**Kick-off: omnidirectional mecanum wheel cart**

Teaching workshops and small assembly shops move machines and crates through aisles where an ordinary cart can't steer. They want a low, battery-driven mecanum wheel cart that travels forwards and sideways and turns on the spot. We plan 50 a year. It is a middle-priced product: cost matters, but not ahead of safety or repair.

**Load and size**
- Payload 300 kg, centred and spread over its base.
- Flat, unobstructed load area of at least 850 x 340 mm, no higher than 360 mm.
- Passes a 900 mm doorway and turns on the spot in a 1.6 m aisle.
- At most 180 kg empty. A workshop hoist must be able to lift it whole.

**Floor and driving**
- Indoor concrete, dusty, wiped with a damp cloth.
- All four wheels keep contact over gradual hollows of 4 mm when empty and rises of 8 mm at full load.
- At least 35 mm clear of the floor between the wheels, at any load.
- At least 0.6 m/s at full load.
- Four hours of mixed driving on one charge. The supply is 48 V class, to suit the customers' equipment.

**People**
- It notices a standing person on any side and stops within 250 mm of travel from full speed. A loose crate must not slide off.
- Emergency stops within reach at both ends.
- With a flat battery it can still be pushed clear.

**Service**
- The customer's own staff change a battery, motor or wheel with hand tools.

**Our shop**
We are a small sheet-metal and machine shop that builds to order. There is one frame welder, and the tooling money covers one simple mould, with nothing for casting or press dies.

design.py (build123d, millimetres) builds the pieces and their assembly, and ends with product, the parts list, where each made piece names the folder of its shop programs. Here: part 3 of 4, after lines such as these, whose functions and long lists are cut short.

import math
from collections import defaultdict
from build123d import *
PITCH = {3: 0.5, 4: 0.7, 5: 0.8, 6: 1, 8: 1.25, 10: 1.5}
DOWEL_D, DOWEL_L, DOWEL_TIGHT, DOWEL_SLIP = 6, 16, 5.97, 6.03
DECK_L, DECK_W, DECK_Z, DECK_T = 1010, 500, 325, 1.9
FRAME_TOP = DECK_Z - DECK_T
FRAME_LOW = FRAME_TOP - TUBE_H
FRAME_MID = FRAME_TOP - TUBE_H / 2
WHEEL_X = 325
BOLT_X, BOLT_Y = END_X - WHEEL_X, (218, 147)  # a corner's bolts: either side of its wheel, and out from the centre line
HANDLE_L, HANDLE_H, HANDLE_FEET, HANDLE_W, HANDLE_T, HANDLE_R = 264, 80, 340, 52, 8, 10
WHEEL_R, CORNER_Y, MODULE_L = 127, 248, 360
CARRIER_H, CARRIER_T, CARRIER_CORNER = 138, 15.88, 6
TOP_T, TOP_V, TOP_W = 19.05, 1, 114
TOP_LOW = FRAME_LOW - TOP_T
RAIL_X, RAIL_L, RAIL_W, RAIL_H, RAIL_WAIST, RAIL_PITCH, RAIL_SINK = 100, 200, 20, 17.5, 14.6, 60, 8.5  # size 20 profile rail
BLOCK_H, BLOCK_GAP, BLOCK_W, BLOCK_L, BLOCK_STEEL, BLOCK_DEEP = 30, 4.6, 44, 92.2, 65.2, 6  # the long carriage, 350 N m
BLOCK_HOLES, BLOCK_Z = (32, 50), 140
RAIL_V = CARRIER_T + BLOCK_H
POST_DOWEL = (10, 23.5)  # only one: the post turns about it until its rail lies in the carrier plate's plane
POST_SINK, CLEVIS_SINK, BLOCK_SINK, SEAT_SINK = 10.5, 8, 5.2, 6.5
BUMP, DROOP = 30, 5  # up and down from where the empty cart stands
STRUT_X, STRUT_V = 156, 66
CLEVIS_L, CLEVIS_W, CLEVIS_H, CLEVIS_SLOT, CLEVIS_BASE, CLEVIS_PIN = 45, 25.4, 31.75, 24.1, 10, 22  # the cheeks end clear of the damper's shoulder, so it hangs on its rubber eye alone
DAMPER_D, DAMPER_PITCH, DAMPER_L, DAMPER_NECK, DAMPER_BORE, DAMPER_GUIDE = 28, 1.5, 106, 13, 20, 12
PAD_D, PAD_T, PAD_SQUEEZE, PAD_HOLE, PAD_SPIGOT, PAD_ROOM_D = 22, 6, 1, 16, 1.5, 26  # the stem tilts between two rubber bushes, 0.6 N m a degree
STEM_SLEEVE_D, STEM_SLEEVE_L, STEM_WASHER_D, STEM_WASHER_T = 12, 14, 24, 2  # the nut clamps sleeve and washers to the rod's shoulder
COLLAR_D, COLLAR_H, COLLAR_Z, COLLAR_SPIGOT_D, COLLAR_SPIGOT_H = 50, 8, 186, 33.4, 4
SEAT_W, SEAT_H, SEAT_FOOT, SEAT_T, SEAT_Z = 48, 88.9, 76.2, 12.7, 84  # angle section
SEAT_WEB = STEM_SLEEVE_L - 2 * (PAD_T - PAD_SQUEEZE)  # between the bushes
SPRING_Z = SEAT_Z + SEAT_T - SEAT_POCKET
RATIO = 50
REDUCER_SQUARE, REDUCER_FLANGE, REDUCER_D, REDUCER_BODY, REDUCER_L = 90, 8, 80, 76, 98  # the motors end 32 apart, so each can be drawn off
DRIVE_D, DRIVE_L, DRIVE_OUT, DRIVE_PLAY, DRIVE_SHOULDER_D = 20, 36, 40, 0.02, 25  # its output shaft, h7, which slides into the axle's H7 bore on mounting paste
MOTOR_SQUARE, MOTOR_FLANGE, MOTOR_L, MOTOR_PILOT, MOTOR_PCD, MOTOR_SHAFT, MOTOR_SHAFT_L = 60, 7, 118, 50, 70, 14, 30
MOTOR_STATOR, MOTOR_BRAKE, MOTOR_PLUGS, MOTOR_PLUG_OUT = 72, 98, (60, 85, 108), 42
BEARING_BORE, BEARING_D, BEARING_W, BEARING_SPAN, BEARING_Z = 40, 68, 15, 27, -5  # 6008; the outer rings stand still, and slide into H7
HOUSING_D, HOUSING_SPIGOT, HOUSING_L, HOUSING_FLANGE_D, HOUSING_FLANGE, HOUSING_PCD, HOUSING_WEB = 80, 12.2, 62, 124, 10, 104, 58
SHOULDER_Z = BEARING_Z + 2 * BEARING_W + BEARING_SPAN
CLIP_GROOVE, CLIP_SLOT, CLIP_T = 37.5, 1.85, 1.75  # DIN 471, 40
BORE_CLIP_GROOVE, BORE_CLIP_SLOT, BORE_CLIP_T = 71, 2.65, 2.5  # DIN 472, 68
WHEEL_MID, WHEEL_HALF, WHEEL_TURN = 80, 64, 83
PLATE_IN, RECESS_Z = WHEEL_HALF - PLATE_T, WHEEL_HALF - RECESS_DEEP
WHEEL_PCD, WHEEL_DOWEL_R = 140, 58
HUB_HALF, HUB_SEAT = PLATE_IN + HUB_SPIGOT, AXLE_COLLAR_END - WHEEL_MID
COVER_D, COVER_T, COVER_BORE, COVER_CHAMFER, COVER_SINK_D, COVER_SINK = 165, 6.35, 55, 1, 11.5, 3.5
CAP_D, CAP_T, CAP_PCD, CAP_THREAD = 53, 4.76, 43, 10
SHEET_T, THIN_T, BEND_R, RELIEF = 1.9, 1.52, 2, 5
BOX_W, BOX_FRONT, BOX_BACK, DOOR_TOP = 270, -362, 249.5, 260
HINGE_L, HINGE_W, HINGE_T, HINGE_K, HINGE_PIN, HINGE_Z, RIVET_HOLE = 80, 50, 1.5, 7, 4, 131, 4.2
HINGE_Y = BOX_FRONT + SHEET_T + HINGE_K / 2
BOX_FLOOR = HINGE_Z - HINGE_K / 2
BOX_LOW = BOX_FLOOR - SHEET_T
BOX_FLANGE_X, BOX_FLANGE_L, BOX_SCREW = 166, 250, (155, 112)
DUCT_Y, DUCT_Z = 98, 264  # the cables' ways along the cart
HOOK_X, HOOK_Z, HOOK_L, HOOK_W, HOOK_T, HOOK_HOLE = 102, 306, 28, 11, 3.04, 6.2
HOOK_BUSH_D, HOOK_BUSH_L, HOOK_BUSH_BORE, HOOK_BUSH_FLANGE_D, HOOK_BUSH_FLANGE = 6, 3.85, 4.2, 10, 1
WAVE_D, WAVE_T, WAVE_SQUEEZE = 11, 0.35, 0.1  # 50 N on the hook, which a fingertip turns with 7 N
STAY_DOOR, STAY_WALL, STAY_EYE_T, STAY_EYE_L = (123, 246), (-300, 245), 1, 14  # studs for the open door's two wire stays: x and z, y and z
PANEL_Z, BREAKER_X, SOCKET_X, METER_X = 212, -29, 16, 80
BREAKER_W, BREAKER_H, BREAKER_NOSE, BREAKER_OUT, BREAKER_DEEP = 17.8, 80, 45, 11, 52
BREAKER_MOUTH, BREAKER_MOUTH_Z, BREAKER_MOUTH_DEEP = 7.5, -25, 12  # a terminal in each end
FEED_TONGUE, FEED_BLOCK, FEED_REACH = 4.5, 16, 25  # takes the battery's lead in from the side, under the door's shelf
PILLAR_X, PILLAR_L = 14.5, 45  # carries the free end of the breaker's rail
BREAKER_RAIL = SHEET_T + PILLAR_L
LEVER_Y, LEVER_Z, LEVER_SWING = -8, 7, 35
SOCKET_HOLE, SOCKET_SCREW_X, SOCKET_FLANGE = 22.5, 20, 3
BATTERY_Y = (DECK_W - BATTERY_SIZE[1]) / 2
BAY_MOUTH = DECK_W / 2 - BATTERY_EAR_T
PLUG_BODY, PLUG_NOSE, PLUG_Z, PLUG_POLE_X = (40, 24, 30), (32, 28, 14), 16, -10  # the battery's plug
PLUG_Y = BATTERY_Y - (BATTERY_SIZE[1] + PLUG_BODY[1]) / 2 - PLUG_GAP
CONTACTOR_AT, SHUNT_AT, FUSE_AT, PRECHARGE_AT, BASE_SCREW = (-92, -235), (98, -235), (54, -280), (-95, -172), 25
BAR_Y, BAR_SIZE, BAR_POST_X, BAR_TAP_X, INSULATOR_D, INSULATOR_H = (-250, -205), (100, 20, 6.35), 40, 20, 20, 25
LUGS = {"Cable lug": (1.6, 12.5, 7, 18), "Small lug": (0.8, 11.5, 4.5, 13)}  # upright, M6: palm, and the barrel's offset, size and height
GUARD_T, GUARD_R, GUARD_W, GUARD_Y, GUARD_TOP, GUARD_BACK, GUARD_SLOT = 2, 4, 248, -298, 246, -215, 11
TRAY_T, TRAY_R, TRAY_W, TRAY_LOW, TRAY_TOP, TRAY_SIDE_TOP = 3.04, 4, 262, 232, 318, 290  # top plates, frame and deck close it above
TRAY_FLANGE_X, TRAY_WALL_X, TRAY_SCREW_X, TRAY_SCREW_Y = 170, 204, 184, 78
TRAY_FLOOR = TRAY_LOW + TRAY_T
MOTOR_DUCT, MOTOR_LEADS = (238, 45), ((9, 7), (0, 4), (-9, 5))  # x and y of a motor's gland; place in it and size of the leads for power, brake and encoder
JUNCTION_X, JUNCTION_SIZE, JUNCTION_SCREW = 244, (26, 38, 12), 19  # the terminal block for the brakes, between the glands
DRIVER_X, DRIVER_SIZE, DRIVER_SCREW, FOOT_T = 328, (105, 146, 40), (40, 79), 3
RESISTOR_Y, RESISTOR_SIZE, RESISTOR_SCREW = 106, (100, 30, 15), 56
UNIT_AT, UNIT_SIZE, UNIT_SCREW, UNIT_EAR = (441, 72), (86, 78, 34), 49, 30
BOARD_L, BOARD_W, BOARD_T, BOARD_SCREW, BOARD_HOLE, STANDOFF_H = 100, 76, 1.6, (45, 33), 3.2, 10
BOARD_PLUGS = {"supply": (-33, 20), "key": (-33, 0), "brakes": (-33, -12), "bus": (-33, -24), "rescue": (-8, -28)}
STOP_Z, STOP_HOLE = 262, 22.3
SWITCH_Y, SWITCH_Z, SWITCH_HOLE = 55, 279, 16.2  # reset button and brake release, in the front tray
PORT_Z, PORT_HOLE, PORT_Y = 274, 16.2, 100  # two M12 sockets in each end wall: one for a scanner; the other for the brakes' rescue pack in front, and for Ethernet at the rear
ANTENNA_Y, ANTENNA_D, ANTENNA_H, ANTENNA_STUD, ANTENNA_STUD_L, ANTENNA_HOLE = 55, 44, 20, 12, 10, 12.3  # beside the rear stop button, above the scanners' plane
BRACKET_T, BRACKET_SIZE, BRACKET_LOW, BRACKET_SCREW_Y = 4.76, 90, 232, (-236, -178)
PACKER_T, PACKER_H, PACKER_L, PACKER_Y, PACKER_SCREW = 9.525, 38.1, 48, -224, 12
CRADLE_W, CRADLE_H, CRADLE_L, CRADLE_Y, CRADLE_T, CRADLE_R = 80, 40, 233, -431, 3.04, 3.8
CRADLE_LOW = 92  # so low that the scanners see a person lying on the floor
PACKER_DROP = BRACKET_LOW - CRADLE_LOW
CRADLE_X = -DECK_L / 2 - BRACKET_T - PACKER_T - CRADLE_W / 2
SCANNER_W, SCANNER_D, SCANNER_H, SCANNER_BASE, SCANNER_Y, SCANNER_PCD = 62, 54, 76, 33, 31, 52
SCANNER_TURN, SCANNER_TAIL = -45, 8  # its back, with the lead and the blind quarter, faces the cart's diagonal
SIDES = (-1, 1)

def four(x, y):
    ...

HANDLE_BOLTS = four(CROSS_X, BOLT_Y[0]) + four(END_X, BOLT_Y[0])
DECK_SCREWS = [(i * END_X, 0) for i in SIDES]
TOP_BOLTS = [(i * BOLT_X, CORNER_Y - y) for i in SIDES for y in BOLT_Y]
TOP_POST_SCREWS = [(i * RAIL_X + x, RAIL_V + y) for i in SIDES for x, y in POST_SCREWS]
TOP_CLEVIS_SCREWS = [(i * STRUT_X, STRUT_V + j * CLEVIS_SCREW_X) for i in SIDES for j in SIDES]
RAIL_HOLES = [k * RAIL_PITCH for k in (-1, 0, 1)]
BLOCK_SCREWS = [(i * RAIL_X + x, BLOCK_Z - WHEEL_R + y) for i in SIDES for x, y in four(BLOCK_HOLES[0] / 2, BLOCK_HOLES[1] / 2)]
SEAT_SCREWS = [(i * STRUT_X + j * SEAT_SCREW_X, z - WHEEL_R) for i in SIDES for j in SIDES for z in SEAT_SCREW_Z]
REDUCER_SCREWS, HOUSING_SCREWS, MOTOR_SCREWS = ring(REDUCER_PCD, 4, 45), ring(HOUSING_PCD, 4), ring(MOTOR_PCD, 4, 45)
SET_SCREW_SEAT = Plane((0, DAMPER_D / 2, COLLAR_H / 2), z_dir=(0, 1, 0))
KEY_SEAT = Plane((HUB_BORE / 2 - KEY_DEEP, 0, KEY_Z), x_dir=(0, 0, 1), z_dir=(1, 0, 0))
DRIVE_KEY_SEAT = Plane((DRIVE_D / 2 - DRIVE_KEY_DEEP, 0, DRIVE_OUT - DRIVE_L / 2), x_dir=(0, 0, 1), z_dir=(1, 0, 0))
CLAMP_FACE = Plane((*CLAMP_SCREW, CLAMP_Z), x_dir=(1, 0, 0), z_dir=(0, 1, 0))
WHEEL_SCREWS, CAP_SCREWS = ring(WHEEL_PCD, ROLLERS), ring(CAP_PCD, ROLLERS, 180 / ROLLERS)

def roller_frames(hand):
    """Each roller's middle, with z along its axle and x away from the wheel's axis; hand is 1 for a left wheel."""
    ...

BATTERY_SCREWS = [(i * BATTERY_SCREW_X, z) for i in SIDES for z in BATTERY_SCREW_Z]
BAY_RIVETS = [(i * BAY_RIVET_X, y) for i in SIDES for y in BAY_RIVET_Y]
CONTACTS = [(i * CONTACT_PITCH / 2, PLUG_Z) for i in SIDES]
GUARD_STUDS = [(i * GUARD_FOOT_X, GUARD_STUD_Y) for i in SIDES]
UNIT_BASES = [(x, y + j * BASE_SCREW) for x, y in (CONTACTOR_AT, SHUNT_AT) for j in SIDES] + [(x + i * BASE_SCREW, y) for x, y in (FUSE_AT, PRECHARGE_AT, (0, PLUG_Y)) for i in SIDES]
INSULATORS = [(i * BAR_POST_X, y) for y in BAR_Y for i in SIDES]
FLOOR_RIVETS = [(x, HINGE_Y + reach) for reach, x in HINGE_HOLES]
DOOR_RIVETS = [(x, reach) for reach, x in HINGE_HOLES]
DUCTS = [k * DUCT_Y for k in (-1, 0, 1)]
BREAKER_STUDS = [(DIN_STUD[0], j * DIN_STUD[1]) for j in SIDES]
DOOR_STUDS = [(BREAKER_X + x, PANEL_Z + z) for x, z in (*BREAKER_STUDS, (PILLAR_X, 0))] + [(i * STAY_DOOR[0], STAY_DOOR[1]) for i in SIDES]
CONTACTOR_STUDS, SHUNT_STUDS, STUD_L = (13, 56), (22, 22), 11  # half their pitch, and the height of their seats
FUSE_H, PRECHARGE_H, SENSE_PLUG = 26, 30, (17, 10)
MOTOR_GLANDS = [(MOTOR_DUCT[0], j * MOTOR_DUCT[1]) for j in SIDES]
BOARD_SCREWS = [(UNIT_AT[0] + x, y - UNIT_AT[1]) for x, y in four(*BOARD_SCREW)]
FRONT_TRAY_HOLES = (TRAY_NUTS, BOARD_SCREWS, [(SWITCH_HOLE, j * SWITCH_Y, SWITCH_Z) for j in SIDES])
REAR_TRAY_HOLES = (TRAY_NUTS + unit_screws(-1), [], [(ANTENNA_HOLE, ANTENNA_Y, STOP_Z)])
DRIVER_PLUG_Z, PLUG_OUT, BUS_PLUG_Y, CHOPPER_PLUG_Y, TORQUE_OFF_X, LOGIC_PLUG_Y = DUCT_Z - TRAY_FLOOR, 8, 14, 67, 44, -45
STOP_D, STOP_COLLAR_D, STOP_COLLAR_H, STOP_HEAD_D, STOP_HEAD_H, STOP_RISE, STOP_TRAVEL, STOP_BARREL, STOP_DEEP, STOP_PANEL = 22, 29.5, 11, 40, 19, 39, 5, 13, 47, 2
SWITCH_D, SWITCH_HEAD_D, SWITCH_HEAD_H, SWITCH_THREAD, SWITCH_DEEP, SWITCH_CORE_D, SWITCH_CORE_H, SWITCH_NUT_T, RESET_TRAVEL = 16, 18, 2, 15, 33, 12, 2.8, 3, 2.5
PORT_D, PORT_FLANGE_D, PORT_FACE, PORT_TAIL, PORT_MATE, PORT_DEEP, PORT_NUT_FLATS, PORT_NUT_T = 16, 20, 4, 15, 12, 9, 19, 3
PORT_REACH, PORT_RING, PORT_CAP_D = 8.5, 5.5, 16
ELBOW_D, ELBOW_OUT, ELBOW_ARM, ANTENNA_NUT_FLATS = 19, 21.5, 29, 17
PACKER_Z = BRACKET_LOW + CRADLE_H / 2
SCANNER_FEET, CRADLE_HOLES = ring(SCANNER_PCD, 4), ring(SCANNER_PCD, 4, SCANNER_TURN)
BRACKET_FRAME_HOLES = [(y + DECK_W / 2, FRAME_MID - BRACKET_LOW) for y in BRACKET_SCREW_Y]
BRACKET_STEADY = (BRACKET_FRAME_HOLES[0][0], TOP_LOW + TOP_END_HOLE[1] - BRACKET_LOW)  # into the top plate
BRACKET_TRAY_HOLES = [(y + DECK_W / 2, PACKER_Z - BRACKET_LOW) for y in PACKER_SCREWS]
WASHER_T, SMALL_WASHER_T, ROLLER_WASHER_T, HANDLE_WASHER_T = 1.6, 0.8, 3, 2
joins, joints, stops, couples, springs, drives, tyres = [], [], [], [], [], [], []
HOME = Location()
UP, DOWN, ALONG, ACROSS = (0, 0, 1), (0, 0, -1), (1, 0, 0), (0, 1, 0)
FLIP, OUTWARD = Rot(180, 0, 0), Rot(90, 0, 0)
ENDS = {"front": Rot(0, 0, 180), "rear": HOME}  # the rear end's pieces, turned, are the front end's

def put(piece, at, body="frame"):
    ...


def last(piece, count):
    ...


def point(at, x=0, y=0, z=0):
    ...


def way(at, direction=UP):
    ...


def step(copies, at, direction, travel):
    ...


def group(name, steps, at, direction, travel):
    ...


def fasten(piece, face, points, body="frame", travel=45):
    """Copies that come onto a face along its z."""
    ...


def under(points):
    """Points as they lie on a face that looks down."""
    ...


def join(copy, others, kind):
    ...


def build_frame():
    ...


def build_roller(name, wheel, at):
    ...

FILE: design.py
def build_wheel(corner, mid, hand):
    """The outer plate lies loose on its spigot while the rollers go in; their nuts draw it round, and then it is screwed down."""
    wheel, plate = f"{corner} wheel", "Left wheel plate" if hand > 0 else "Right wheel plate"
    hub, inner = put("Hub", mid, wheel), mid * FLIP
    steps, treads = [{"put": [hub]}, dowel := fasten("Dowel", inner, [(WHEEL_DOWEL_R, 0, PLATE_IN - DOWEL_L / 2)], wheel, 25)], []
    join(hub, dowel["put"], "press")
    steps += [fasten(plate, inner, [(0, 0)], wheel, 30), fasten("Wheel screw", inner * Pos(0, 0, RECESS_Z), WHEEL_SCREWS, wheel), fasten(plate, mid, [(0, 0)], wheel, 30)]
    for k, frame in enumerate(roller_frames(hand), 1):
        tread, more = build_roller(f"{corner} roller {k}", wheel, mid * frame)
        treads.append(tread)
        steps += more
    steps += [fasten("Wheel cover", mid * Pos(0, 0, RECESS_Z), [(0, 0)], wheel, 15),
              fasten("Cover screw", mid * Pos(0, 0, RECESS_Z + COVER_T - COVER_SINK), WHEEL_SCREWS, wheel)]
    tyres.append([wheel, *treads])
    end = mid * Pos(0, 0, HUB_HALF)
    return group(wheel, steps, mid, UP, 130) + [fasten("End washer", end, [(0, 0)], wheel, 25), fasten("End screw", end, [(0, 0)], wheel),
                                                fasten("Hub cap", end, [(0, 0)], wheel, 20), fasten("Cap screw", end * Pos(0, 0, CAP_T), CAP_SCREWS, wheel)]


def build_upper_corner(corner, base):
    """Top plate, posts, rails and dampers, bolted under the frame. The posts' screws are left finger-tight."""
    carrier, plate = f"{corner} carrier", base * Pos(0, 0, TOP_LOW)
    steps = [{"put": [put("Top plate", plate)]}]
    for side in SIDES:
        top = plate * Pos(side * RAIL_X, RAIL_V, 0)
        seat = top * Plane((0, 0, -RAIL_L / 2), x_dir=UP, z_dir=(0, -1, 0)).location
        post, dowel = put("Post", top), fasten("Dowel", top * Pos(0, 0, -DOWEL_L / 2), [POST_DOWEL], travel=20)
        join(post, dowel["put"], "press")
        guide = [put("Rail", seat), put("Carriage", seat * Pos(BLOCK_Z - TOP_LOW + RAIL_L / 2, 0, 0), carrier)]
        upper, lower = (fasten("Screw M5x20", seat * Pos(0, 0, RAIL_H - RAIL_SINK), [(x, 0) for x in holes]) for holes in (RAIL_HOLES[2:], RAIL_HOLES[:2]))
        lower["aside"] = {guide[1]: [0, 0, TOP_LOW - BLOCK_Z - BLOCK_L / 2 - 1]}  # the carriage is run up to the rail's end, off these two holes
        steps += group(post, [{"put": [post]}, dowel, step(guide, seat, UP, 20), upper, lower], base, DOWN, 20)
        head = plate * Pos(side * STRUT_X, STRUT_V, 0) * Rot(0, 0, 90)  # the eye's bolt is reached from the cart's side
        eye, collar = head * Pos(0, 0, -CLEVIS_PIN), base * Pos(side * STRUT_X, STRUT_V, COLLAR_Z)
        clevis, damper = put("Clevis", head), [put("Damper body", eye), put("Damper rod", eye, carrier)]
        steps += group(clevis, [{"put": [clevis]}, step(damper, base, DOWN, 40), fasten("Eye bolt", eye * Rot(0, -90, 0), [(0, 0, CLEVIS_L / 2)], travel=55),
                                step(put("Preload collar", collar), base, DOWN, 130), fasten("Set screw", collar * SET_SCREW_SEAT.location, [(0, 0)], travel=15)], base, DOWN, 20)
        stops.append({"joint": f"{corner} suspension", "at": -DROOP, "between": damper[::-1]})
    lid = plate * Pos(0, 0, TOP_T)
    steps += [fasten("Post screw", lid * Pos(0, 0, -POST_SINK), TOP_POST_SCREWS), fasten("Screw M5x20", lid * Pos(0, 0, -CLEVIS_SINK), TOP_CLEVIS_SCREWS)]
    return group(f"{corner} hanger", steps, base, DOWN, 40) + [fasten("Module bolt", plate * FLIP, under(TOP_BOLTS), travel=TOP_LOW)]


def build_drive(corner, axis, turned):
    """Housing, axle, reducer and motor on the carrier plate."""
    carrier, wheel, rotor = f"{corner} carrier", f"{corner} wheel", f"{corner} rotor"
    housing, axle = put("Bearing housing", axis, carrier), put("Wheel axle", turned, wheel)
    shaft = [{"put": [axle]}]
    for z in (SHOULDER_Z - BEARING_W, BEARING_Z):
        rings = [put("Axle bearing outer ring", axis * Pos(0, 0, z), carrier), put("Axle bearing inner ring", axis * Pos(0, 0, z), wheel)]
        join(rings[1], [axle], "press")
        shaft.append(step(rings, axis, DOWN, 105))
    shaft.insert(2, step(put("Bearing spacer", axis * Pos(0, 0, BEARING_Z + BEARING_W), carrier), axis, DOWN, 90))
    clip, bore_clip = put("Circlip", turned * Pos(0, 0, BEARING_Z - CLIP_T), wheel), put("Bore circlip", axis * Pos(0, 0, BEARING_Z - BORE_CLIP_T), carrier)
    seal = put("Shaft seal", axis * Pos(0, 0, HOUSING_L) * FLIP, carrier)
    join(clip, [axle], "snap")
    join(bore_clip, [housing], "snap")
    join(seal, [housing], "press")
    steps = [{"put": [housing]}, *group(f"{corner} shaft", [*shaft, step(clip, axis, DOWN, 45)], axis, DOWN, 145), step(bore_clip, axis, DOWN, 45),
             step(seal, axis, UP, 80), fasten("Key", turned * KEY_SEAT.location, [(0, 0)], wheel, 12)]
    face = axis * Pos(0, 0, -CARRIER_T)
    flange = face * Pos(0, 0, -REDUCER_L)
    plugs_inward = Rot(0, 0, 0 if way(axis, ALONG)[0] * point(axis)[0] < 0 else 180)
    reducer = [put("Reducer case", face, carrier), put("Reducer output", turned * Pos(0, 0, -CARRIER_T), wheel), put("Reducer input", face, rotor)]
    key = fasten("Reducer key", turned * Pos(0, 0, -CARRIER_T) * DRIVE_KEY_SEAT.location, [(0, 0)], wheel, 10)
    motor = [put("Motor case", flange * plugs_inward, carrier), put("Motor rotor", flange, rotor)]
    join(motor[1], reducer[2:], "clamp")
    for name in (wheel, rotor):
        joints.append({"name": name, "type": "hinge", "on": carrier, "moves": name, "at": point(axis), "axis": list(ACROSS)})
    couples.append({"follows": rotor, "drive": wheel, "ratio": RATIO, "between": [reducer[2], reducer[1]], "unit": True})
    drives.append({"joint": wheel, "by": motor, "rated": 57, "peak": 114, "speed": 318, "brake": True})
    return [*group(f"{corner} spindle", steps, axis, UP, 50), fasten("Screw M8x25", axis * Pos(0, 0, HOUSING_FLANGE), HOUSING_SCREWS, carrier),
            *group(f"{corner} reducer", [{"put": reducer}, key], axis, DOWN, DRIVE_OUT + 10),
            fasten("Screw M6x20", face * Pos(0, 0, -REDUCER_FLANGE) * FLIP, REDUCER_SCREWS, carrier),  # tightened crosswise, once its shaft has centred it
            step(motor, axis, DOWN, MOTOR_SHAFT_L + 5), fasten("Screw M5x16", flange * Pos(0, 0, -MOTOR_FLANGE) * FLIP, MOTOR_SCREWS, carrier),
            fasten("Screw M5x16", face * CLAMP_FACE.location, [(0, 0)], rotor, 90)]

def build_corner(corner, x, side, hand):
    carrier, slide = f"{corner} carrier", f"{corner} suspension"
    base = Pos(x, side * CORNER_Y, 0) * Rot(0, 0, 90 + side * 90)
    axis = base * Pos(0, 0, WHEEL_R) * OUTWARD
    turned = axis * Rot(0, 0, WHEEL_TURN)
    joints.append({"name": slide, "type": "slide", "on": "frame", "moves": carrier, "at": point(base, 0, RAIL_V, BLOCK_Z), "axis": list(UP), "range": [-DROOP, BUMP]})  # it drops into a dip
    upper = build_upper_corner(corner, base)
    steps = [{"put": [put("Carrier plate", axis, carrier)]}, *build_drive(corner, axis, turned)]
    seats = [base * Pos(i * STRUT_X, CARRIER_T, SEAT_Z) for i in SIDES]
    steps += [step([put("Spring seat", at, carrier) for at in seats], axis, DOWN, 20), fasten("Screw M6x20", axis * Pos(0, 0, -SEAT_SINK), SEAT_SCREWS, carrier)]
    feet, under_washer = [(i * STRUT_X, STRUT_V) for i in SIDES], SPRING_Z - STEM_WASHER_T
    steps += [fasten("Stem bush", base * Pos(0, 0, SEAT_Z + SEAT_WEB), feet, carrier, 20), fasten("Stem sleeve", base * Pos(0, 0, under_washer - STEM_SLEEVE_L), feet, carrier, 25),
              fasten("Stem washer", base * Pos(0, 0, under_washer), feet, carrier, 20),
              coils := fasten("Spring", base * Pos(0, 0, SPRING_Z), feet, carrier, 20), buffers := fasten("Buffer", base * Pos(0, 0, SPRING_Z), feet, carrier, 100)]
    for coil, buffer, foot, damper in zip(coils["put"], buffers["put"], feet, last("Damper body", 2)):
        springs.append({"copy": coil, "from": ["frame", point(base, *foot, COLLAR_Z)], "to": [carrier, point(base, *foot, SPRING_Z)]})
        stops.append({"joint": slide, "at": BUMP, "between": [buffer, damper]})
    stems, below, pad = under(feet), base * Pos(0, 0, SEAT_Z) * FLIP, PAD_T - PAD_SQUEEZE
    # The carriages' screws turn both posts true. After one stroke on the rails they are tightened, and then the posts' screws, from above through the open frame.
    lower = [*group(carrier, steps, base, DOWN, 160), fasten("Screw M5x16", axis * Pos(0, 0, -BLOCK_SINK), BLOCK_SCREWS, carrier), fasten("Stem bush", below, stems, carrier, 30),
             fasten("Stem washer", below * Pos(0, 0, pad), stems, carrier, 25), fasten("Lock nut M8", below * Pos(0, 0, pad + STEM_WASHER_T), stems, carrier, 25)]
    return upper, lower + build_wheel(corner, turned * Pos(0, 0, WHEEL_MID), hand)


def snap_in(piece, panel, faces):
    """Bushings, each pushed into its hole from the side that it faces."""
    steps = [fasten(piece, face, [(0, 0)], travel=10) for face in faces]
    join(panel, [s["put"][0] for s in steps], "snap")
    return steps


def stay_end(face, body):
    """A stay's eye on its stud; the face is the sheet's outside, with z inward and x along the wire."""
    return [fasten("Stay eye", face, [(0, 0, SHEET_T)], body, 12), fasten("Lock nut M4", face, [(0, 0, SHEET_T + STAY_EYE_T)], body, 12)]


def through_tray(piece, nut, face, travel=20):
    """A fitting from the side that it faces, with its nut behind the tray."""
    return [fasten(piece, face, [(0, 0)], travel=travel), fasten(nut, face * Pos(0, 0, -TRAY_T) * FLIP, [(0, 0)], travel=travel - 4)]


DOOR_STAYS = [Plane((i * STAY_DOOR[0], BOX_FRONT, STAY_DOOR[1]), x_dir=DOWN, z_dir=ACROSS).location for i in SIDES]
WALL_STAYS = [Plane((i * BOX_W / 2, *STAY_WALL), x_dir=(0, -3, -2), z_dir=(-i, 0, 0)).location for i in SIDES]


def build_door():
    pin, face = Pos(0, HINGE_Y, HINGE_Z), Pos(0, BOX_FRONT, PANEL_Z) * OUTWARD
    door, at = put("Door", pin, "door"), face * Pos(BREAKER_X, 0, 0)
    studs = step([put("Flush stud", Pos(x, BOX_FRONT, z) * OUTWARD * FLIP, "door") for x, z in DOOR_STUDS], face, UP, 15)
    join(door, studs["put"], "press")
    bracket, breaker = put("Breaker bracket", at, "door"), [put("Breaker", at, "door"), put("Breaker lever", at, "breaker lever")]
    feed = put("Feed terminal", at * Pos(0, BREAKER_H / 2, BREAKER_MOUTH_Z), "door")
    socket, meter = face * Pos(SOCKET_X, 0, 0), fasten("Meter", face, [(METER_X, 0)], "door", 30)
    join(door, meter["put"], "snap")
    ears = [(i * SOCKET_SCREW_X, 0) for i in SIDES]
    # The hooks hold the door shut and the stays hold it open; a hand holds it only in between
    joints.extend([{"name": "door", "type": "hinge", "on": "frame", "moves": "door", "at": point(pin), "axis": list(ALONG), "range": [0, 90], "after": {"hook 1": 90, "hook 2": 90}, "holds_by": "hand"},
                   {"name": "breaker", "type": "hinge", "on": "door", "moves": "breaker lever", "at": point(at, 0, LEVER_Y, LEVER_Z), "axis": [-1, 0, 0], "range": [0, 2 * LEVER_SWING], "holds_by": breaker}])
    return [{"put": [door]}, studs, meter, fasten("Charging socket", socket, [(0, 0)], "door", 35), fasten("Socket screw", socket * Pos(0, 0, SOCKET_FLANGE), ears, "door", 15),
            fasten("Socket nut", socket * Pos(0, 0, -SHEET_T) * FLIP, ears, "door", 12), fasten("Rail pillar", at * FLIP, [(PILLAR_X, 0, SHEET_T)], "door", 15),
            *group("breaker", [{"put": [bracket]}, step([*breaker, feed], at, ALONG, 35)], at, DOWN, 30), fasten("Lock nut M4", at * Pos(0, 0, -SHEET_T - THIN_T) * FLIP, BREAKER_STUDS, "door", 15),
            fasten("Screw M4x8", at * FLIP, [(PILLAR_X, 0, BREAKER_RAIL + THIN_T)], "door"), *[s for stay in DOOR_STAYS for s in stay_end(stay, "door")]]


BAR_TOP = BOX_FLOOR + INSULATOR_H + BAR_SIZE[2]
LIVE, SWITCHED = ((CONTACTOR_AT[0], CONTACTOR_AT[1] + j * CONTACTOR_STUDS[0], BOX_FLOOR + CONTACTOR_STUDS[1]) for j in SIDES)
LOAD, PACK = ((SHUNT_AT[0], SHUNT_AT[1] + j * SHUNT_STUDS[0], BOX_FLOOR + SHUNT_STUDS[1]) for j in SIDES)
PLUS, MINUS = ([(k * BAR_TAP_X, y, BAR_TOP) for k in (-1, 0, 1)] for y in BAR_Y)
TERMINALS = {LIVE: (0, -90, 180), SWITCHED: (0,), LOAD: (180, 0), PACK: (90,),  # the ways that the lugs point: the large one, then small ones on it
             PLUS[0]: (-90, 135), PLUS[1]: (90,), PLUS[2]: (90,), MINUS[0]: (90,), MINUS[1]: (90,), MINUS[2]: (-45, 90)}


def lug_stack(terminal):
    """Each lug's name and place, and the face on top of them."""
    face, lugs = Pos(*terminal), []
    for k, turn in enumerate(TERMINALS[terminal]):
        lugs.append((piece := "Small lug" if k else "Cable lug", face * Rot(0, 0, turn)))
        face = face * Pos(0, 0, LUGS[piece][0])
    return lugs, face


def build_switchgear(box):
    floor, below = Pos(0, 0, BOX_FLOOR), Pos(0, 0, BOX_LOW) * FLIP
    lengthwise = [put(piece, floor * Pos(*at)) for piece, at in (("Contactor", CONTACTOR_AT), ("Shunt", SHUNT_AT))]
    crosswise = [put(piece, floor * Pos(*at) * Rot(0, 0, 90)) for piece, at in (("Fuse holder", FUSE_AT), ("Precharge unit", PRECHARGE_AT), ("Battery plug", (0, PLUG_Y)))]
    contacts = [put("Plug contact", floor * Pos(x, PLUG_Y + PLUG_BODY[1] / 2, z) * Rot(-90, 0, 0)) for x, z in CONTACTS]
    steps = [studs := step([put("Flush stud", Pos(*p, BOX_LOW)) for p in GUARD_STUDS], HOME, DOWN, 15),
             fasten("Insulator", floor, INSULATORS), fasten("Screw M6x12", below, under(INSULATORS)), step(lengthwise + crosswise + contacts, HOME, UP, 60), fasten("Screw M4x8", below, under(UNIT_BASES)),
             fasten("Bus bar", floor * Pos(0, 0, INSULATOR_H), [(0, y) for y in BAR_Y]), fasten("Screw M6x16", Pos(0, 0, BAR_TOP), INSULATORS)]
    join(box, studs["put"], "press")
    for terminal in TERMINALS:
        lugs, top = lug_stack(terminal)
        steps += [*[fasten(piece, at, [(0, 0)], travel=30) for piece, at in lugs], fasten("Screw M6x12" if terminal in PLUS + MINUS else "Terminal nut", top, [(0, 0)], travel=30)]
    return steps + [fasten("Terminal guard", floor, [(0, 0)], travel=170), fasten("Washer M4", floor * Pos(0, 0, GUARD_T), GUARD_STUDS, travel=12),
                    fasten("Lock nut M4", floor * Pos(0, 0, GUARD_T + SMALL_WASHER_T), GUARD_STUDS, travel=15)]


def build_box():
    low, floor = Pos(0, 0, BOX_LOW), Pos(0, 0, BOX_FLOOR)
    box, bay, below = put("Battery box", low), put("Battery bay", floor), low * FLIP
    fixed = Plane((0, HINGE_Y, BOX_FLOOR), x_dir=(0, -1, 0), z_dir=UP).location
    moving = Plane((0, HINGE_Y - HINGE_K / 2, HINGE_Z), x_dir=UP, z_dir=ACROSS).location
    nuts = fasten("Clinch nut M6", floor * Pos(0, BAY_MOUTH - THIN_T, 0) * OUTWARD, BATTERY_SCREWS, travel=10)
    join(bay, nuts["put"], "press")
    steps = [{"put": [box]}, step([put("Hinge fixed leaf", fixed), put("Hinge moving leaf", moving, "door")], HOME, UP, 20), *group("battery bay", [{"put": [bay]}, nuts], HOME, UP, 170),
             fasten("Rivet", below, under(FLOOR_RIVETS + BAY_RIVETS), travel=10),
             *snap_in("Box bushing", box, [end * Pos(BOX_W / 2, y, DUCT_Z) * Rot(0, 90, 0) for end in ENDS.values() for y in DUCTS])]
    for stay in WALL_STAYS:
        steps += [stud := step(put("Flush stud", stay), stay, DOWN, 15), *stay_end(stay, "frame")]
        join(box, stud["put"], "press")
    steps += [*build_switchgear(box), *group("door", build_door(), HOME, (0, -1, 0), 130), fasten("Rivet", Pos(0, BOX_FRONT, HINGE_Z) * OUTWARD, DOOR_RIVETS, "door", 10)]
    flange, far = Pos(0, 0, FRAME_LOW - SHEET_T) * FLIP, Plane((0, DECK_W / 2, BOX_LOW), x_dir=(-1, 0, 0), z_dir=ACROSS).location
    gasket = step(put("Door gasket", Pos(0, SHEET_T - DECK_W / 2, FRAME_LOW)), HOME, DOWN, 15)
    join("Side tube-1", gasket["put"], "glue")
    steps = [gasket, *group("battery box", steps, HOME, DOWN, 60), fasten("Large washer", flange, four(*BOX_SCREW), travel=10), fasten("Hanger screw", flange * Pos(0, 0, WASHER_T), four(*BOX_SCREW)),
             step(put("Battery", floor * Pos(0, BATTERY_Y, 0)), HOME, ACROSS, 440), fasten("Box cover", far, [(0, 0)]),
             fasten("Screw M6x12", far * Pos(0, SHEET_T, SHEET_T), BATTERY_SCREWS[1::2]), fasten("Side guard", far * Pos(0, 0, SHEET_T), [(0, 0)]),
             fasten("Screw M6x16", far * Pos(0, SHEET_T, 2 * SHEET_T), BATTERY_SCREWS[::2]), fasten("Screw M4x8", far * Pos(0, HOOK_Z - BOX_LOW, 2 * SHEET_T), [(i * HOOK_X, 0) for i in SIDES])]
    swing = 360 - math.degrees(math.asin((HOOK_W + HOOK_BUSH_D) / 2 / HOOK_L))  # until its back meets the catch
    for k, side in enumerate(SIDES, 1):
        face, both = Pos(side * HOOK_X, -DECK_W / 2, HOOK_Z) * OUTWARD, (("frame", 0), ("door", -HOOK_L))
        at = face * Pos(0, 0, SMALL_WASHER_T)
        steps += [*[fasten("Washer M4", face, [(0, y)], body, 10) for body, y in both], hook := fasten("Door hook", at, [(0, 0)], f"hook {k}", 10),
                  pivot := fasten("Wave washer", at, [(0, 0, HOOK_T - WAVE_SQUEEZE)], travel=10), *[fasten("Hook bush", at, [(0, y)], body, 10) for body, y in both],
                  *[fasten("Screw M4x16", at, [(0, y, HOOK_BUSH_L + HOOK_BUSH_FLANGE)], body) for body, y in both],
                  {"put": [put("Lock nut M4", face * FLIP * Pos(0, HOOK_L, SHEET_T), "door")], "path": [[0, 70, 0], [0, 0, 80]]}]
        joints.append({"name": f"hook {k}", "type": "hinge", "on": "frame", "moves": f"hook {k}", "at": point(at), "axis": list(ACROSS), "range": [0, round(swing, 1)], "holds_by": pivot["put"] + hook["put"]})
    return steps


def build_switches(wall):
    steps = []
    for name, side, motion in (("Reset button", -1, {"type": "slide", "range": [0, RESET_TRAVEL]}), ("Key switch", 1, {"type": "hinge", "range": [0, 90]})):
        at, joint = wall * Pos(SWITCH_Z - STOP_Z, side * SWITCH_Y, 0), name.lower()
        switch = [put(f"{name} body", at), put(f"{name} core", at, joint)]
        joints.append({"name": joint, "on": "frame", "moves": joint, "at": point(at), "axis": way(at, DOWN), **motion, "holds_by": switch})
        steps += [step(switch, at, UP, 40), fasten("Switch nut", at * Pos(0, 0, -TRAY_T) * FLIP * Rot(0, 0, 30), [(0, 0)], travel=35)]
    return steps


def build_ports(end, wall):
    def face(y, z=PORT_Z):
        return wall * Pos(z - STOP_Z, -y, 0)

    spare = {"front": "Rescue socket", "rear": "Service socket"}[end]
    antenna = through_tray("Antenna", "Antenna nut", face(ANTENNA_Y, STOP_Z), 14) if end == "rear" else []
    return [*through_tray("Scanner socket", "Port nut", face(PORT_Y)), fasten("Scanner plug", face(PORT_Y), [(0, 0)], travel=12),
            *through_tray(spare, "Port nut", face(-PORT_Y)), fasten("Port cap", face(-PORT_Y), [(0, 0)], travel=12), *antenna]


def build_tray(end):
    at = ENDS[end]
    tray, floor = put(f"{end.title()} tray", at * Pos(0, 0, TRAY_LOW)), at * Pos(0, 0, TRAY_FLOOR)
    wall = at * Plane((DECK_L / 2 + TRAY_T, 0, STOP_Z), x_dir=UP, z_dir=ALONG).location
    button = [put("Stop button body", wall), put("Stop button head", wall, f"{end} stop")]
    joints.append({"name": f"{end} stop", "type": "slide", "on": "frame", "moves": f"{end} stop", "at": point(wall), "axis": way(wall, DOWN), "range": [0, STOP_TRAVEL], "holds_by": button})
    below, screws = at * Pos(0, 0, TRAY_LOW) * FLIP, (FRONT_TRAY_HOLES if end == "front" else REAR_TRAY_HOLES)[0]
    nuts = fasten("Clinch nut", below, under(screws), travel=10)
    join(tray, nuts["put"], "press")
    steps = [{"put": [tray]}, *snap_in("Tray bushing", tray, [at * Pos(TRAY_WALL_X + TRAY_T, y, DUCT_Z) * Rot(0, 90, 0) for y in DUCTS]), nuts,
             *[s for x, y in MOTOR_GLANDS for s in through_tray("Gland", "Gland nut", below * Pos(x, -y) * Rot(0, 0, math.copysign(90, -y)), 12)],  # split, and closed round the finished leads
             *build_ports(end, wall),
             step(button, wall, UP, 25), step(put("Stop button nut", wall * Pos(0, 0, STOP_PANEL - TRAY_T)), wall, DOWN, 15), step(put("Stop button contacts", wall), wall, DOWN, 15)]
    units = {"front": {1: "Safety relay"}, "rear": {1: "Computer", -1: "Converter"}}[end]
    steps += [step([put("Servo driver", floor * Pos(DRIVER_X, 0, 0)), put("Brake resistor", floor * Pos(DRIVER_X, RESISTOR_Y, 0)), put("Brake terminals", floor * Pos(JUNCTION_X, 0, 0))], HOME, UP, 90),
              step([put(unit, floor * Pos(UNIT_AT[0], side * UNIT_AT[1], 0)) for side, unit in units.items()], HOME, UP, 90),
              fasten("Screw M4x8", floor * Pos(0, 0, FOOT_T), screws)]
    if end == "front":
        board = floor * Pos(0, 0, STANDOFF_H)
        steps += [fasten("Standoff", floor, BOARD_SCREWS), fasten("Screw M3x6", floor * Pos(0, 0, -TRAY_T) * FLIP, under(BOARD_SCREWS)),
                  fasten("Control board", board, [(UNIT_AT[0], -UNIT_AT[1])]), fasten("Screw M3x6", board * Pos(0, 0, BOARD_T), BOARD_SCREWS), *build_switches(wall)]
    return [*group(f"{end} tray", steps, HOME, DOWN, 50), fasten("Hanger screw", wall, [(FRAME_MID - STOP_Z, j * TRAY_SCREW_Y) for j in SIDES]),
            fasten("Hanger screw", at * Pos(0, 0, FRAME_LOW - TRAY_T) * FLIP, [(TRAY_SCREW_X, j * TRAY_SCREW_Y) for j in SIDES])]


def build_outrigger(end):
    at = ENDS[end] * ENDS["front"]
    inner = at * Plane((-DECK_L / 2, -DECK_W / 2, BRACKET_LOW), x_dir=ACROSS, z_dir=ALONG).location
    outer, cradle = inner * Pos(0, 0, -BRACKET_T), at * Pos(CRADLE_X, CRADLE_Y, CRADLE_LOW)
    middle = (PACKER_Y + DECK_W / 2, PACKER_Z - BRACKET_LOW)
    scanner = cradle * Pos(0, SCANNER_Y, 0) * Rot(0, 0, SCANNER_TURN)
    steps = [{"put": [put("Scanner bracket", outer)]}, step(put("Scanner spacer", outer * Pos(*middle, -PACKER_T)), inner, DOWN, 15),             fasten("Outrigger screw", inner, BRACKET_TRAY_HOLES), fasten("Lock nut M5", outer * Pos(0, 0, -PACKER_T) * FLIP, under(BRACKET_TRAY_HOLES), travel=15),
             step(put("Scanner tray", cradle), inner, DOWN, 15),
             fasten("Cap screw", outer * Pos(0, 0, -PACKER_T - CRADLE_T) * FLIP, under([(x, y - PACKER_DROP) for x, y in BRACKET_TRAY_HOLES]), travel=20),
             fasten("Scanner", scanner * Pos(0, 0, CRADLE_T), [(0, 0)], travel=50), fasten("Scanner screw", scanner * FLIP, SCANNER_FEET)]
    return [*group(f"{end} outrigger", steps, inner, DOWN, 20), fasten("Bracket screw", outer * FLIP, under(BRACKET_FRAME_HOLES)),
            fasten("Screw M6x16", outer * Pos(*BRACKET_STEADY) * FLIP, [(0, 0)])]


def build_deck():
    top = Pos(0, 0, DECK_Z)
    return [fasten("Deck", Pos(0, 0, FRAME_TOP), [(0, 0)], travel=30), fasten("Handle", top, four(WHEEL_X, BOLT_Y[0]), travel=30),
            fasten("Washer M10", top * Pos(0, 0, HANDLE_T), HANDLE_BOLTS, travel=10), fasten("Handle screw", top * Pos(0, 0, HANDLE_T + HANDLE_WASHER_T), HANDLE_BOLTS),
            fasten("Deck screw", top, DECK_SCREWS)]


# Seen from above, the top rollers form an X.
CORNERS = {"front left": (-WHEEL_X, -1, 1), "front right": (-WHEEL_X, 1, -1), "rear left": (WHEEL_X, -1, -1), "rear right": (WHEEL_X, 1, 1)}


def build():
    order = build_frame()
    halves = [build_corner(corner, *where) for corner, where in CORNERS.items()]
    order += [s for upper, _ in halves for s in upper] + build_box() + [s for end in ENDS for s in build_tray(end)] + [s for _, lower in halves for s in lower]
    return order + [s for end in ENDS for s in build_outrigger(end)] + build_deck()


# ======================================================================== harness
def lead(d, colour, *corners):
    """A cable through corners (x, y, z) or (x, y, z, body), each rounded to a little over three diameters."""
    owners, spots = [c[3] if len(c) > 3 else "frame" for c in corners], [Vector(*c[:3]) for c in corners]
    ways = [(b - a).normalized() for a, b in zip(spots, spots[1:])]
    through = [(owners[0], spots[0], ways[0])]
    for owner, spot, before, after in zip(owners[1:], spots[1:], ways, ways[1:]):
        reach = 3.3 * d * math.tan(math.radians(before.get_angle(after)) / 2)
        through += [(owner, spot - before * reach, before), (owner, spot + after * reach, after)]
    through.append((owners[-1], spots[-1], ways[-1]))
    return {"d": d, "finish": f"{colour} rubber", "through": [[owner, [round(v, 2) for v in spot], [round(v, 3) for v in heading]] for owner, spot, heading in through]}


def on(body, *corners):
    return [(*c, body) for c in corners]


def at_end(end, *corners):
    """Corners given as for the rear end."""
    return [(-c[0], -c[1], *c[2:]) if end == "front" else c for c in corners]


JUNCTION_TOP, JUNCTION_POLE = TRAY_FLOOR + JUNCTION_SIZE[2], 14


def motor_leads():
    """Phases and encoder go to the driver; the brake goes to the terminal block beside it."""
    leads, (x, y), plug = [], MOTOR_DUCT, DRIVER_X - DRIVER_SIZE[0] / 2 - PLUG_OUT
    for corner, (wheel_x, side, _) in CORNERS.items():
        for (aside, d), depth, brake in zip(MOTOR_LEADS, MOTOR_PLUGS, (False, True, False)):
            motor_y, loop, lane = CORNER_Y - CARRIER_T - REDUCER_L - depth, x - 45, y + aside
            inside = [(x, lane, DUCT_Z + 12), (x, JUNCTION_POLE, DUCT_Z + 12), (x, JUNCTION_POLE, JUNCTION_TOP)] if brake else [(x, lane, DUCT_Z), (plug, lane, DUCT_Z)]
            path = [*on(f"{corner} carrier", (WHEEL_X - MOTOR_PLUG_OUT, motor_y, WHEEL_R), (x + 5, motor_y, WHEEL_R), (loop, motor_y, WHEEL_R - 35)),
                    (loop - 25, lane, WHEEL_R + 45), (x, lane, TRAY_LOW - 45), *inside]
            leads.append(lead(d, "black", *[(c[0] * wheel_x / WHEEL_X, side * c[1], *c[2:]) for c in path]))
    return leads


LANE, LOW_LANE = 6, BOX_FLOOR + 4.5  # pitch of the leads in a bushing; their height under the guard


def barrel(terminal, k=0):
    """Where a lead leaves a terminal's lug."""
    piece, at = lug_stack(terminal)[0][k]
    return tuple(point(at, LUGS[piece][1], 0, LUGS[piece][3]))


def over(start, end, z):
    """Up from one point, across at z, and down onto the other."""
    return [start, (*start[:2], z), (*end[:2], z), end]


def power_leads():
    pole_z, mouth_y, high, plug = BOX_FLOOR + PLUG_Z, BOX_FRONT - BREAKER_MOUTH_Z, barrel(LIVE)[2] + 24, DRIVER_X - DRIVER_SIZE[0] / 2 - PLUG_OUT
    feed, lane_y, lane_z = (BREAKER_X - FEED_REACH, mouth_y, PANEL_Z + BREAKER_H / 2 - FEED_BLOCK / 2), HINGE_Y + 8, HINGE_Z + 10
    fuse_top, module_top, (px, py) = BOX_FLOOR + FUSE_H, BOX_FLOOR + PRECHARGE_H, PRECHARGE_AT
    leads = [
        lead(7, "red", (PLUG_POLE_X, PLUG_Y - PLUG_BODY[1] / 2, pole_z), (PLUG_POLE_X, -200, pole_z), (PLUG_POLE_X, -270, LOW_LANE), (PLUG_POLE_X, -312, LOW_LANE), (PLUG_POLE_X, lane_y, lane_z),
             *on("door", (-85, lane_y, lane_z), (-85, *feed[1:]), feed)),
        lead(7, "red", *on("door", (BREAKER_X, mouth_y, PANEL_Z - BREAKER_H / 2 + BREAKER_MOUTH_DEEP), (BREAKER_X, mouth_y, HINGE_Z + 6)),
             (-118, mouth_y, LOW_LANE), *over((-118, -275, LOW_LANE), barrel(LIVE), high)),
        lead(7, "red", *over(barrel(SWITCHED), barrel(PLUS[0]), high)),
        lead(7, "black", (PLUG_BODY[0] / 2, PLUG_Y, pole_z), *over((60, PLUG_Y, pole_z), barrel(PACK), barrel(PACK)[2] + 24)),
        lead(7, "black", *over(barrel(LOAD), barrel(MINUS[2]), barrel(MINUS[2])[2] + 24)),
        lead(4, "red", *over(barrel(LIVE, 1), (FUSE_AT[0] - 20, FUSE_AT[1], fuse_top), high - 12)),
        lead(3, "red", *over(barrel(LIVE, 2), (px - 22, py, module_top), high - 14)),
        lead(3, "red", *over(barrel(PLUS[0], 1), (px, py, module_top), barrel(PLUS[0], 1)[2] + 18)),
        lead(3, "blue", (CONTACTOR_AT[0] + 23, CONTACTOR_AT[1], BOX_FLOOR + 45), (-56, CONTACTOR_AT[1], BOX_FLOOR + 45), (-56, py, BOX_FLOOR + 45), (px + 12, py, BOX_FLOOR + 45), (px + 12, py, module_top))]
    for end, colour, tap, x, side in ((-1, "black", MINUS[0], -20, -1), (-1, "red", PLUS[1], -10, 1), (1, "black", MINUS[1], 0, 1), (1, "red", PLUS[2], 10, -1)):
        start, back, y, top = barrel(tap), barrel(MINUS[0])[1], side * 3.3, DUCT_Z + 14  # it crosses above the small cables
        slant = [(*start[:2], 205), (x, back, 232)] * (tap in PLUS)
        leads.append(lead(6, colour, start, *slant, (x, back, top), (x, y, top), (end * 70, y, top), (end * 105, y, DUCT_Z), (end * plug, y, DUCT_Z)))
    return leads


def panel_leads():
    """From socket and meter down the door, along the hinge, where they twist, and under the guard."""
    (fx, fy), (sx, sy), (px, py), socket = FUSE_AT, SHUNT_AT, PRECHARGE_AT, BOX_FRONT + 26

    def down(x, z, back, lane_y, lane_z, out):
        return [*on("door", (x, back, z), (x, back + 15, z), (x, back + 15, z - 22), (x, lane_y, lane_z + 21), (x, lane_y, lane_z)), (out, lane_y, lane_z), (out, GUARD_Y - 12, LOW_LANE)]

    return [
        lead(4, "red", *down(SOCKET_X + 6, PANEL_Z + 4, socket, HINGE_Y + 6, HINGE_Z + 19, 68), (68, fy - 10, LOW_LANE)),
        lead(4, "black", *down(SOCKET_X, PANEL_Z - 4, socket, HINGE_Y + 14, HINGE_Z + 8, 94), *over((94, -281, LOW_LANE), barrel(LOAD, 1), barrel(LOAD, 1)[2] + 14)),
        lead(3, "grey", *down(SOCKET_X - 6, PANEL_Z + 4, socket, HINGE_Y + 6, HINGE_Z + 21, -64), (-64, py - 36, LOW_LANE), (-70, py - 23, LOW_LANE), (-70, py - 15, LOW_LANE)),
        lead(4, "grey", *down(METER_X, PANEL_Z, BOX_FRONT + 20, HINGE_Y + 6, HINGE_Z + 19, sx + SENSE_PLUG[0]), (sx + SENSE_PLUG[0], sy - SENSE_PLUG[1], LOW_LANE)),
        lead(2, "red", *over((fx + 22, fy, BOX_FLOOR + FUSE_H), (sx + SENSE_PLUG[0], sy, BOX_FLOOR + 14), 190))]


def control_leads():
    plug_x, plug_z = UNIT_AT[0] - UNIT_SIZE[0] / 2 + 10, TRAY_FLOOR + UNIT_SIZE[2] + PLUG_OUT
    board_z, arch, can_x = TRAY_FLOOR + STANDOFF_H + BOARD_T, plug_z + 22, DRIVER_X + DRIVER_SIZE[0] / 2 + PLUG_OUT
    wall, aux, signal = DECK_L / 2 + TRAY_T, -DUCT_Y, DUCT_Y
    torque_off, logic = ((DRIVER_X + TORQUE_OFF_X, y, TRAY_FLOOR + DRIVER_SIZE[2] + PLUG_OUT) for y in (0, LOGIC_PLUG_Y))
    strip = (plug_x + 7, plug_z - PLUG_OUT / 2)

    def lane(side, dy, dz):
        return side + dy * LANE, DUCT_Z + dz * LANE

    def duct(end, side, dy, dz, onto, lift=0):
        """Along a tray's edge, up, and down onto a plug; the lanes lie as on the cart, the plug as at the rear end."""
        x = (-1 if end == "front" else 1) * (366 - 7 * dz)
        return over((x, *lane(side, dy, dz)), *at_end(end, onto), arch + lift)

    def unit_plug(y):
        return plug_x, y, plug_z

    def board_plug(name):
        return UNIT_AT[0] + BOARD_PLUGS[name][0], BOARD_PLUGS[name][1] - UNIT_AT[1], board_z

    def port(y):
        return wall - PORT_TAIL, y, PORT_Z

    def from_box(start, *corners, dy, dz):
        return [start, *corners, (corners[-1][0], corners[-1][1], lane(aux, dy, dz)[1]), (corners[-1][0], *lane(aux, dy, dz))]

    def bus(y):
        return [(can_x, y, DUCT_Z), (can_x + 14, y, DUCT_Z)]

    fuse, module, minus = (FUSE_AT[0] + 4, FUSE_AT[1], BOX_FLOOR + FUSE_H), (PRECHARGE_AT[0] + 22, PRECHARGE_AT[1] + 9, BOX_FLOOR + PRECHARGE_H), barrel(MINUS[2], 1)
    rear_stop, key, reset = (wall - STOP_DEEP, 0, STOP_Z), (wall - SWITCH_DEEP, -SWITCH_Y, SWITCH_Z), (wall - SWITCH_DEEP, SWITCH_Y, SWITCH_Z)
    resistor = (DRIVER_X - RESISTOR_SIZE[0] / 2, RESISTOR_Y, TRAY_FLOOR + RESISTOR_SIZE[2] - 4)
    chopper = [resistor, (252, *resistor[1:]), (252, 84, resistor[2]), (252, CHOPPER_PLUG_Y, DUCT_Z), (DRIVER_X - DRIVER_SIZE[0] / 2 - PLUG_OUT, CHOPPER_PLUG_Y, DUCT_Z)]
    eye, elbow = Pos(CRADLE_X, CRADLE_Y + SCANNER_Y, CRADLE_LOW + CRADLE_T + SCANNER_BASE / 2) * Rot(0, 0, SCANNER_TURN), -wall - ELBOW_OUT
    tail, bend = (point(eye, 0, SCANNER_W / 2 + SCANNER_TAIL + reach) for reach in (0, 9))
    loop = [tail, bend, (bend[0], bend[1] + 22, bend[2]), (-542, -312, bend[2]), (-542, -262, bend[2]), (-542, -262, PORT_Z), (-542, -190, PORT_Z), (elbow, -155, PORT_Z), (elbow, -PORT_Y - ELBOW_ARM, PORT_Z)]
    near, far = port(PORT_Y - 2.5), port(PORT_Y + 2.5)  # a scanner's socket has a lead to the unit behind it, and one to the other tray
    short, along = [near, (strip[0], *near[1:])], [far, (465, *far[1:]), (440, 115, PORT_Z), (345, 115, PORT_Z)]
    coax, rescue, link = (wall - ANTENNA_STUD_L, ANTENNA_Y, STOP_Z), port(-PORT_Y), (MOTOR_DUCT[0], 0, JUNCTION_TOP)
    return [
        lead(3, "red", *from_box(fuse, (*fuse[:2], 215), (70, -185, 230), dy=-1, dz=-1), *duct("rear", aux, -1, -1, unit_plug(-103))),
        lead(3, "black", minus, (*minus[:2], lane(aux, -1, 0)[1]), (minus[0], *lane(aux, -1, 0)), *duct("rear", aux, -1, 0, unit_plug(-96), 5)),
        lead(4, "blue", *duct("rear", aux, 0, -1, unit_plug(-88))[::-1], *duct("front", aux, 0, -1, unit_plug(94))),
        lead(4, "yellow", rear_stop, *over((rear_stop[0] - 20, 0, STOP_Z), (366, *lane(aux, 1, 0)), arch + 16), *duct("front", aux, 1, 0, unit_plug(78), 5)),
        lead(3, "yellow", *duct("rear", aux, 1, 1, torque_off)[::-1], *duct("front", aux, 1, 1, unit_plug(70), 11)),
        lead(4, "blue", module, (*module[:2], lane(aux, -1, 0)[1]), (module[0], *lane(aux, -1, 0)), *duct("front", aux, -1, 0, unit_plug(102), 5)),
        # 24 V for the drivers' logic
        lead(3, "blue", *over(unit_plug(-68), logic, arch - 5)),
        lead(3, "blue", *duct("rear", aux, 1, -1, unit_plug(-78))[::-1], *over((-380, *lane(aux, 1, -1)), *at_end("front", logic), arch + 18)),
        lead(4, "blue", *over(unit_plug(-50), unit_plug(50), arch - 6)),
        lead(4, "yellow", *at_end("front", rear_stop, (rear_stop[0] - 16, 0, STOP_Z), (rear_stop[0] - 16, UNIT_AT[1] - UNIT_SIZE[1] / 2, STOP_Z))),
        lead(3, "yellow", *at_end("front", *over(torque_off, unit_plug(52), arch))),
        lead(4, "blue", *at_end("front", *over(unit_plug(42), board_plug("supply"), arch - 7))),
        lead(3, "blue", *at_end("front", reset, (450, *reset[1:]), (430, SWITCH_Y, strip[1]), (strip[0], SWITCH_Y, strip[1]))),
        lead(3, "yellow", *at_end("front", key, (440, *key[1:]), (440, 44, strip[1]), (strip[0], 44, strip[1]))),
        lead(3, "red", *at_end("front", (key[0], key[1] - 4, key[2]), (455, key[1] - 4, key[2]), (*board_plug("key")[:2], key[2]), board_plug("key"))),
        lead(4, "violet", *at_end("front", bus(-BUS_PLUG_Y)[0], *over(bus(-BUS_PLUG_Y)[1], board_plug("bus"), arch))),
        lead(4, "violet", *at_end("front", bus(BUS_PLUG_Y)[0]), *duct("front", signal, 0, 1, bus(BUS_PLUG_Y)[1], 11)[::-1], *duct("rear", signal, 0, 1, bus(-BUS_PLUG_Y)[1], 8), bus(-BUS_PLUG_Y)[0]),
        lead(4, "violet", bus(BUS_PLUG_Y)[0], *over(bus(BUS_PLUG_Y)[1], unit_plug(62), arch)),
        # brakes: board to the front terminals, and on to the rear ones; the rescue socket to the board
        lead(3, "red", *at_end("front", *over(board_plug("brakes"), (JUNCTION_X + 8, -JUNCTION_POLE, JUNCTION_TOP), torque_off[2] + 2))),
        lead(3, "red", *over(*at_end("front", link), link, DUCT_Z - LANE)),
        lead(3, "red", *at_end("front", rescue, (board_plug("rescue")[0], *rescue[1:]), board_plug("rescue"))),
        # scanners: each to its socket; from there supply and OSSD pair to the relay, and Ethernet to the computer
        *[lead(6, "black", *at_end(end, *at_end("front", *loop))) for end in ENDS],
        lead(4, "yellow", *at_end("front", *short)),
        lead(4, "yellow", *along, (290, *lane(signal, 1, 1)), *duct("front", signal, 1, 1, unit_plug(60), 19)),
        lead(4, "green", *short),
        lead(4, "green", *at_end("front", *along), (-250, *lane(aux, 0, 1)), (-110, *lane(aux, 0, 1)), (-70, aux + 4, DUCT_Z + 22), (-45, -40, DUCT_Z + 22), (-45, 30, DUCT_Z + 22),
             (-45, *lane(signal, -1, 0)), *duct("rear", signal, -1, 0, unit_plug(86), 5)),
        # service socket and antenna to the computer
        lead(4, "green", port(-PORT_Y), (432, -PORT_Y, PORT_Z), (432, 44, strip[1]), (strip[0], 44, strip[1])),
        lead(2.8, "black", coax, *over((coax[0] - 10, *coax[1:]), unit_plug(76), plug_z + 11)),
        *[lead(3, "grey", *at_end(end, *chopper)) for end in ENDS]]

def door_stays():
    """Coated steel wire, 208 between its eyes: slack while the door is shut, and taut at 90 degrees."""
    stays = []
    for i, door, wall in zip(SIDES, DOOR_STAYS, WALL_STAYS):
        start, end, ahead = (point(at, reach, 0, SHEET_T + 2) for at, reach in ((door, STAY_EYE_L), (wall, STAY_EYE_L), (wall, STAY_EYE_L + 12)))
        stays.append(lead(2.4, "grey", *on("door", start, (*start[:2], HINGE_Z + 26)), (i * (BOX_W / 2 - 6), ahead[1] - 6, HINGE_Z + 26), ahead, end))
    return stays


# ======================================================================== parts list
STAINLESS, ALLOY, BRUSHED, BLACK = "stainless steel 304", "aluminium 6061-T6", "brushed stainless steel", "black anodised"


def thread(d, start, end, male=False, pitch=None):
    return {"male": male, "d": d, "pitch": pitch or PITCH[d], "from": list(start), "to": list(end)}


def tapped_base(d, depth, points, z=0):
    return [thread(d, (x, y, z), (x, y, z + depth)) for x, y in points]


def pole_studs(pitch, seat):
    return [thread(6, (0, j * pitch, seat), (0, j * pitch, seat + STUD_L), True) for j in SIDES]


def made(name, material, finish, **more):
    return {name: {"folder": name.lower().replace(" ", "_"), "material": material, "finish": finish, **more}}


def unit(bought, material, finish, grams, **more):
    return {"bought": bought, "material": material, "finish": finish, "grams": grams, **more}


def standard(bought, finish=None):
    return {"bought": bought, **({"finish": finish} if finish else {})}


RAIL = "profile rail and carriage 20, long, 200 long, 21.2 kN"
DAMPER = "hydraulic damper with threaded body M28 x 1.5, rubber-bushed eye and stem, 55 stroke, with a rebound cushion inside"
REDUCER = "planetary reducer 50:1, two stages, frame 90, 110 N m rated, 220 N m peak, 12 arcmin, sealed, keyed output shaft 20 x 36 in its own bearings"
MOTOR = "servo motor 48 V 400 W 10 A, 1.27 N m, 3000 rpm, with 24 V brake and 1024-line encoder"
AXLE_BEARING = "ball bearing 6008-2RS, 40 x 68 x 15, 17.8 kN"
HINGE = "butt hinge 80 x 50 x 1.5, stainless, 3 holes a leaf"
BREAKER = "DC circuit breaker, 1 pole, 63 A, 125 V, for 35 mm rail, with its insulated side-entry feed terminal"
BATTERY_PLUG = "floating blind-mate plug, two poles, 100 A from 10 mm of engagement, with crimp contacts"
STOP = "emergency stop button 22 mm, 40 mm head, twist release, 2 NC"
RESET = "panel push button 16 mm, momentary, flush, 3 A"
KEY_SWITCH = "panel key switch 16 mm, two positions, key held while on, 1 NO and 2 NC, 3 A"
GLAND = "split cable gland M32 x 1.5 with its split locknut, for cables of 7, 5 and 4"
ANTENNA = "screw-mount WLAN antenna, 2.4 and 5 GHz, 44 x 20, stud M12 x 1, with its nut and coaxial lead"
PORT_THREADS = [thread(PORT_D, (0, 0, 0), (0, 0, -PORT_TAIL), True, 1.5), thread(PORT_MATE, (0, 0, PORT_FACE), (0, 0, PORT_FACE - PORT_DEEP), pitch=1)]
PORT_SCREW = [thread(PORT_MATE, (0, 0, PORT_FACE), (0, 0, PORT_FACE - PORT_REACH), True, 1)]
BASE_HOLES = [(0, j * BASE_SCREW) for j in SIDES]
SWITCH_BARREL = [thread(SWITCH_D, (0, 0, 0), (0, 0, -SWITCH_THREAD), True, 1)]
DARK, BRIGHT = "blackened steel", "stainless steel"

pieces = {
    **made("Side tube", STAINLESS, BRUSHED), **made("End tube", STAINLESS, BRUSHED), **made("Cross tube", STAINLESS, BRUSHED), **made("Deck rib", STAINLESS, BRUSHED),
    **made("Tube plug", STAINLESS, BRUSHED), **made("Frame boss", STAINLESS, BRIGHT), **made("Deck boss", STAINLESS, BRIGHT),
    **made("Deck", STAINLESS, "polished stainless steel"), **made("Handle", STAINLESS, BRUSHED),
    **made("Top plate", ALLOY, BLACK), **made("Post", ALLOY, BLACK), **made("Carrier plate", ALLOY, BLACK), **made("Clevis", ALLOY, BLACK), **made("Spring seat", ALLOY, BLACK),
    **made("Preload collar", ALLOY, BLACK, threads=[thread(DAMPER_D, (0, 0, -COLLAR_SPIGOT_H), (0, 0, COLLAR_H), pitch=DAMPER_PITCH)]),
    **made("Spring", "spring steel", DARK), **made("Buffer", "TPU", "black rubber"),
    **made("Bearing housing", ALLOY, BLACK), **made("Bearing spacer", ALLOY, "aluminium"), **made("Wheel axle", "alloy steel 42CrMo4", "ground steel"),
    **made("Hub", ALLOY, BLACK), **made("End washer", "steel C45", DARK), **made("Left wheel plate", ALLOY, BLACK), **made("Right wheel plate", ALLOY, BLACK),
    **made("Wheel cover", ALLOY, BLACK), **made("Hub cap", ALLOY, BLACK),
    **made("Roller core", ALLOY, "aluminium"), **made("Roller tread", "TPU", "#2f7fb4 plastic"),
    **made("Roller axle", "alloy steel 42CrMo4", "zinc steel"), **made("Roller spacer", "free-cutting steel 11SMnPb30", "zinc steel"), **made("Roller sleeve", "mild steel S235", "zinc steel"),
    **made("Battery box", STAINLESS, BRUSHED), **made("Door", STAINLESS, BRUSHED), **made("Door hook", STAINLESS, BRUSHED), **made("Breaker bracket", STAINLESS, BRUSHED),
    **made("Box cover", STAINLESS, BRUSHED), **made("Side guard", STAINLESS, BRUSHED), **made("Hook bush", STAINLESS, BRIGHT), **made("Battery bay", "aluminium 5052-H32", "aluminium"), **made("Terminal guard", "PC V0", "clear"),
    **made("Bus bar", "copper", "copper"), **made("Front tray", "aluminium 5052-H32", BLACK), **made("Rear tray", "aluminium 5052-H32", BLACK), **made("Control board", "FR4", "green"),
    **made("Scanner bracket", STAINLESS, BRUSHED), **made("Scanner spacer", ALLOY, BLACK), **made("Scanner tray", STAINLESS, BRUSHED),
    "Rail": unit(RAIL, "bearing steel", "ground steel", 440),
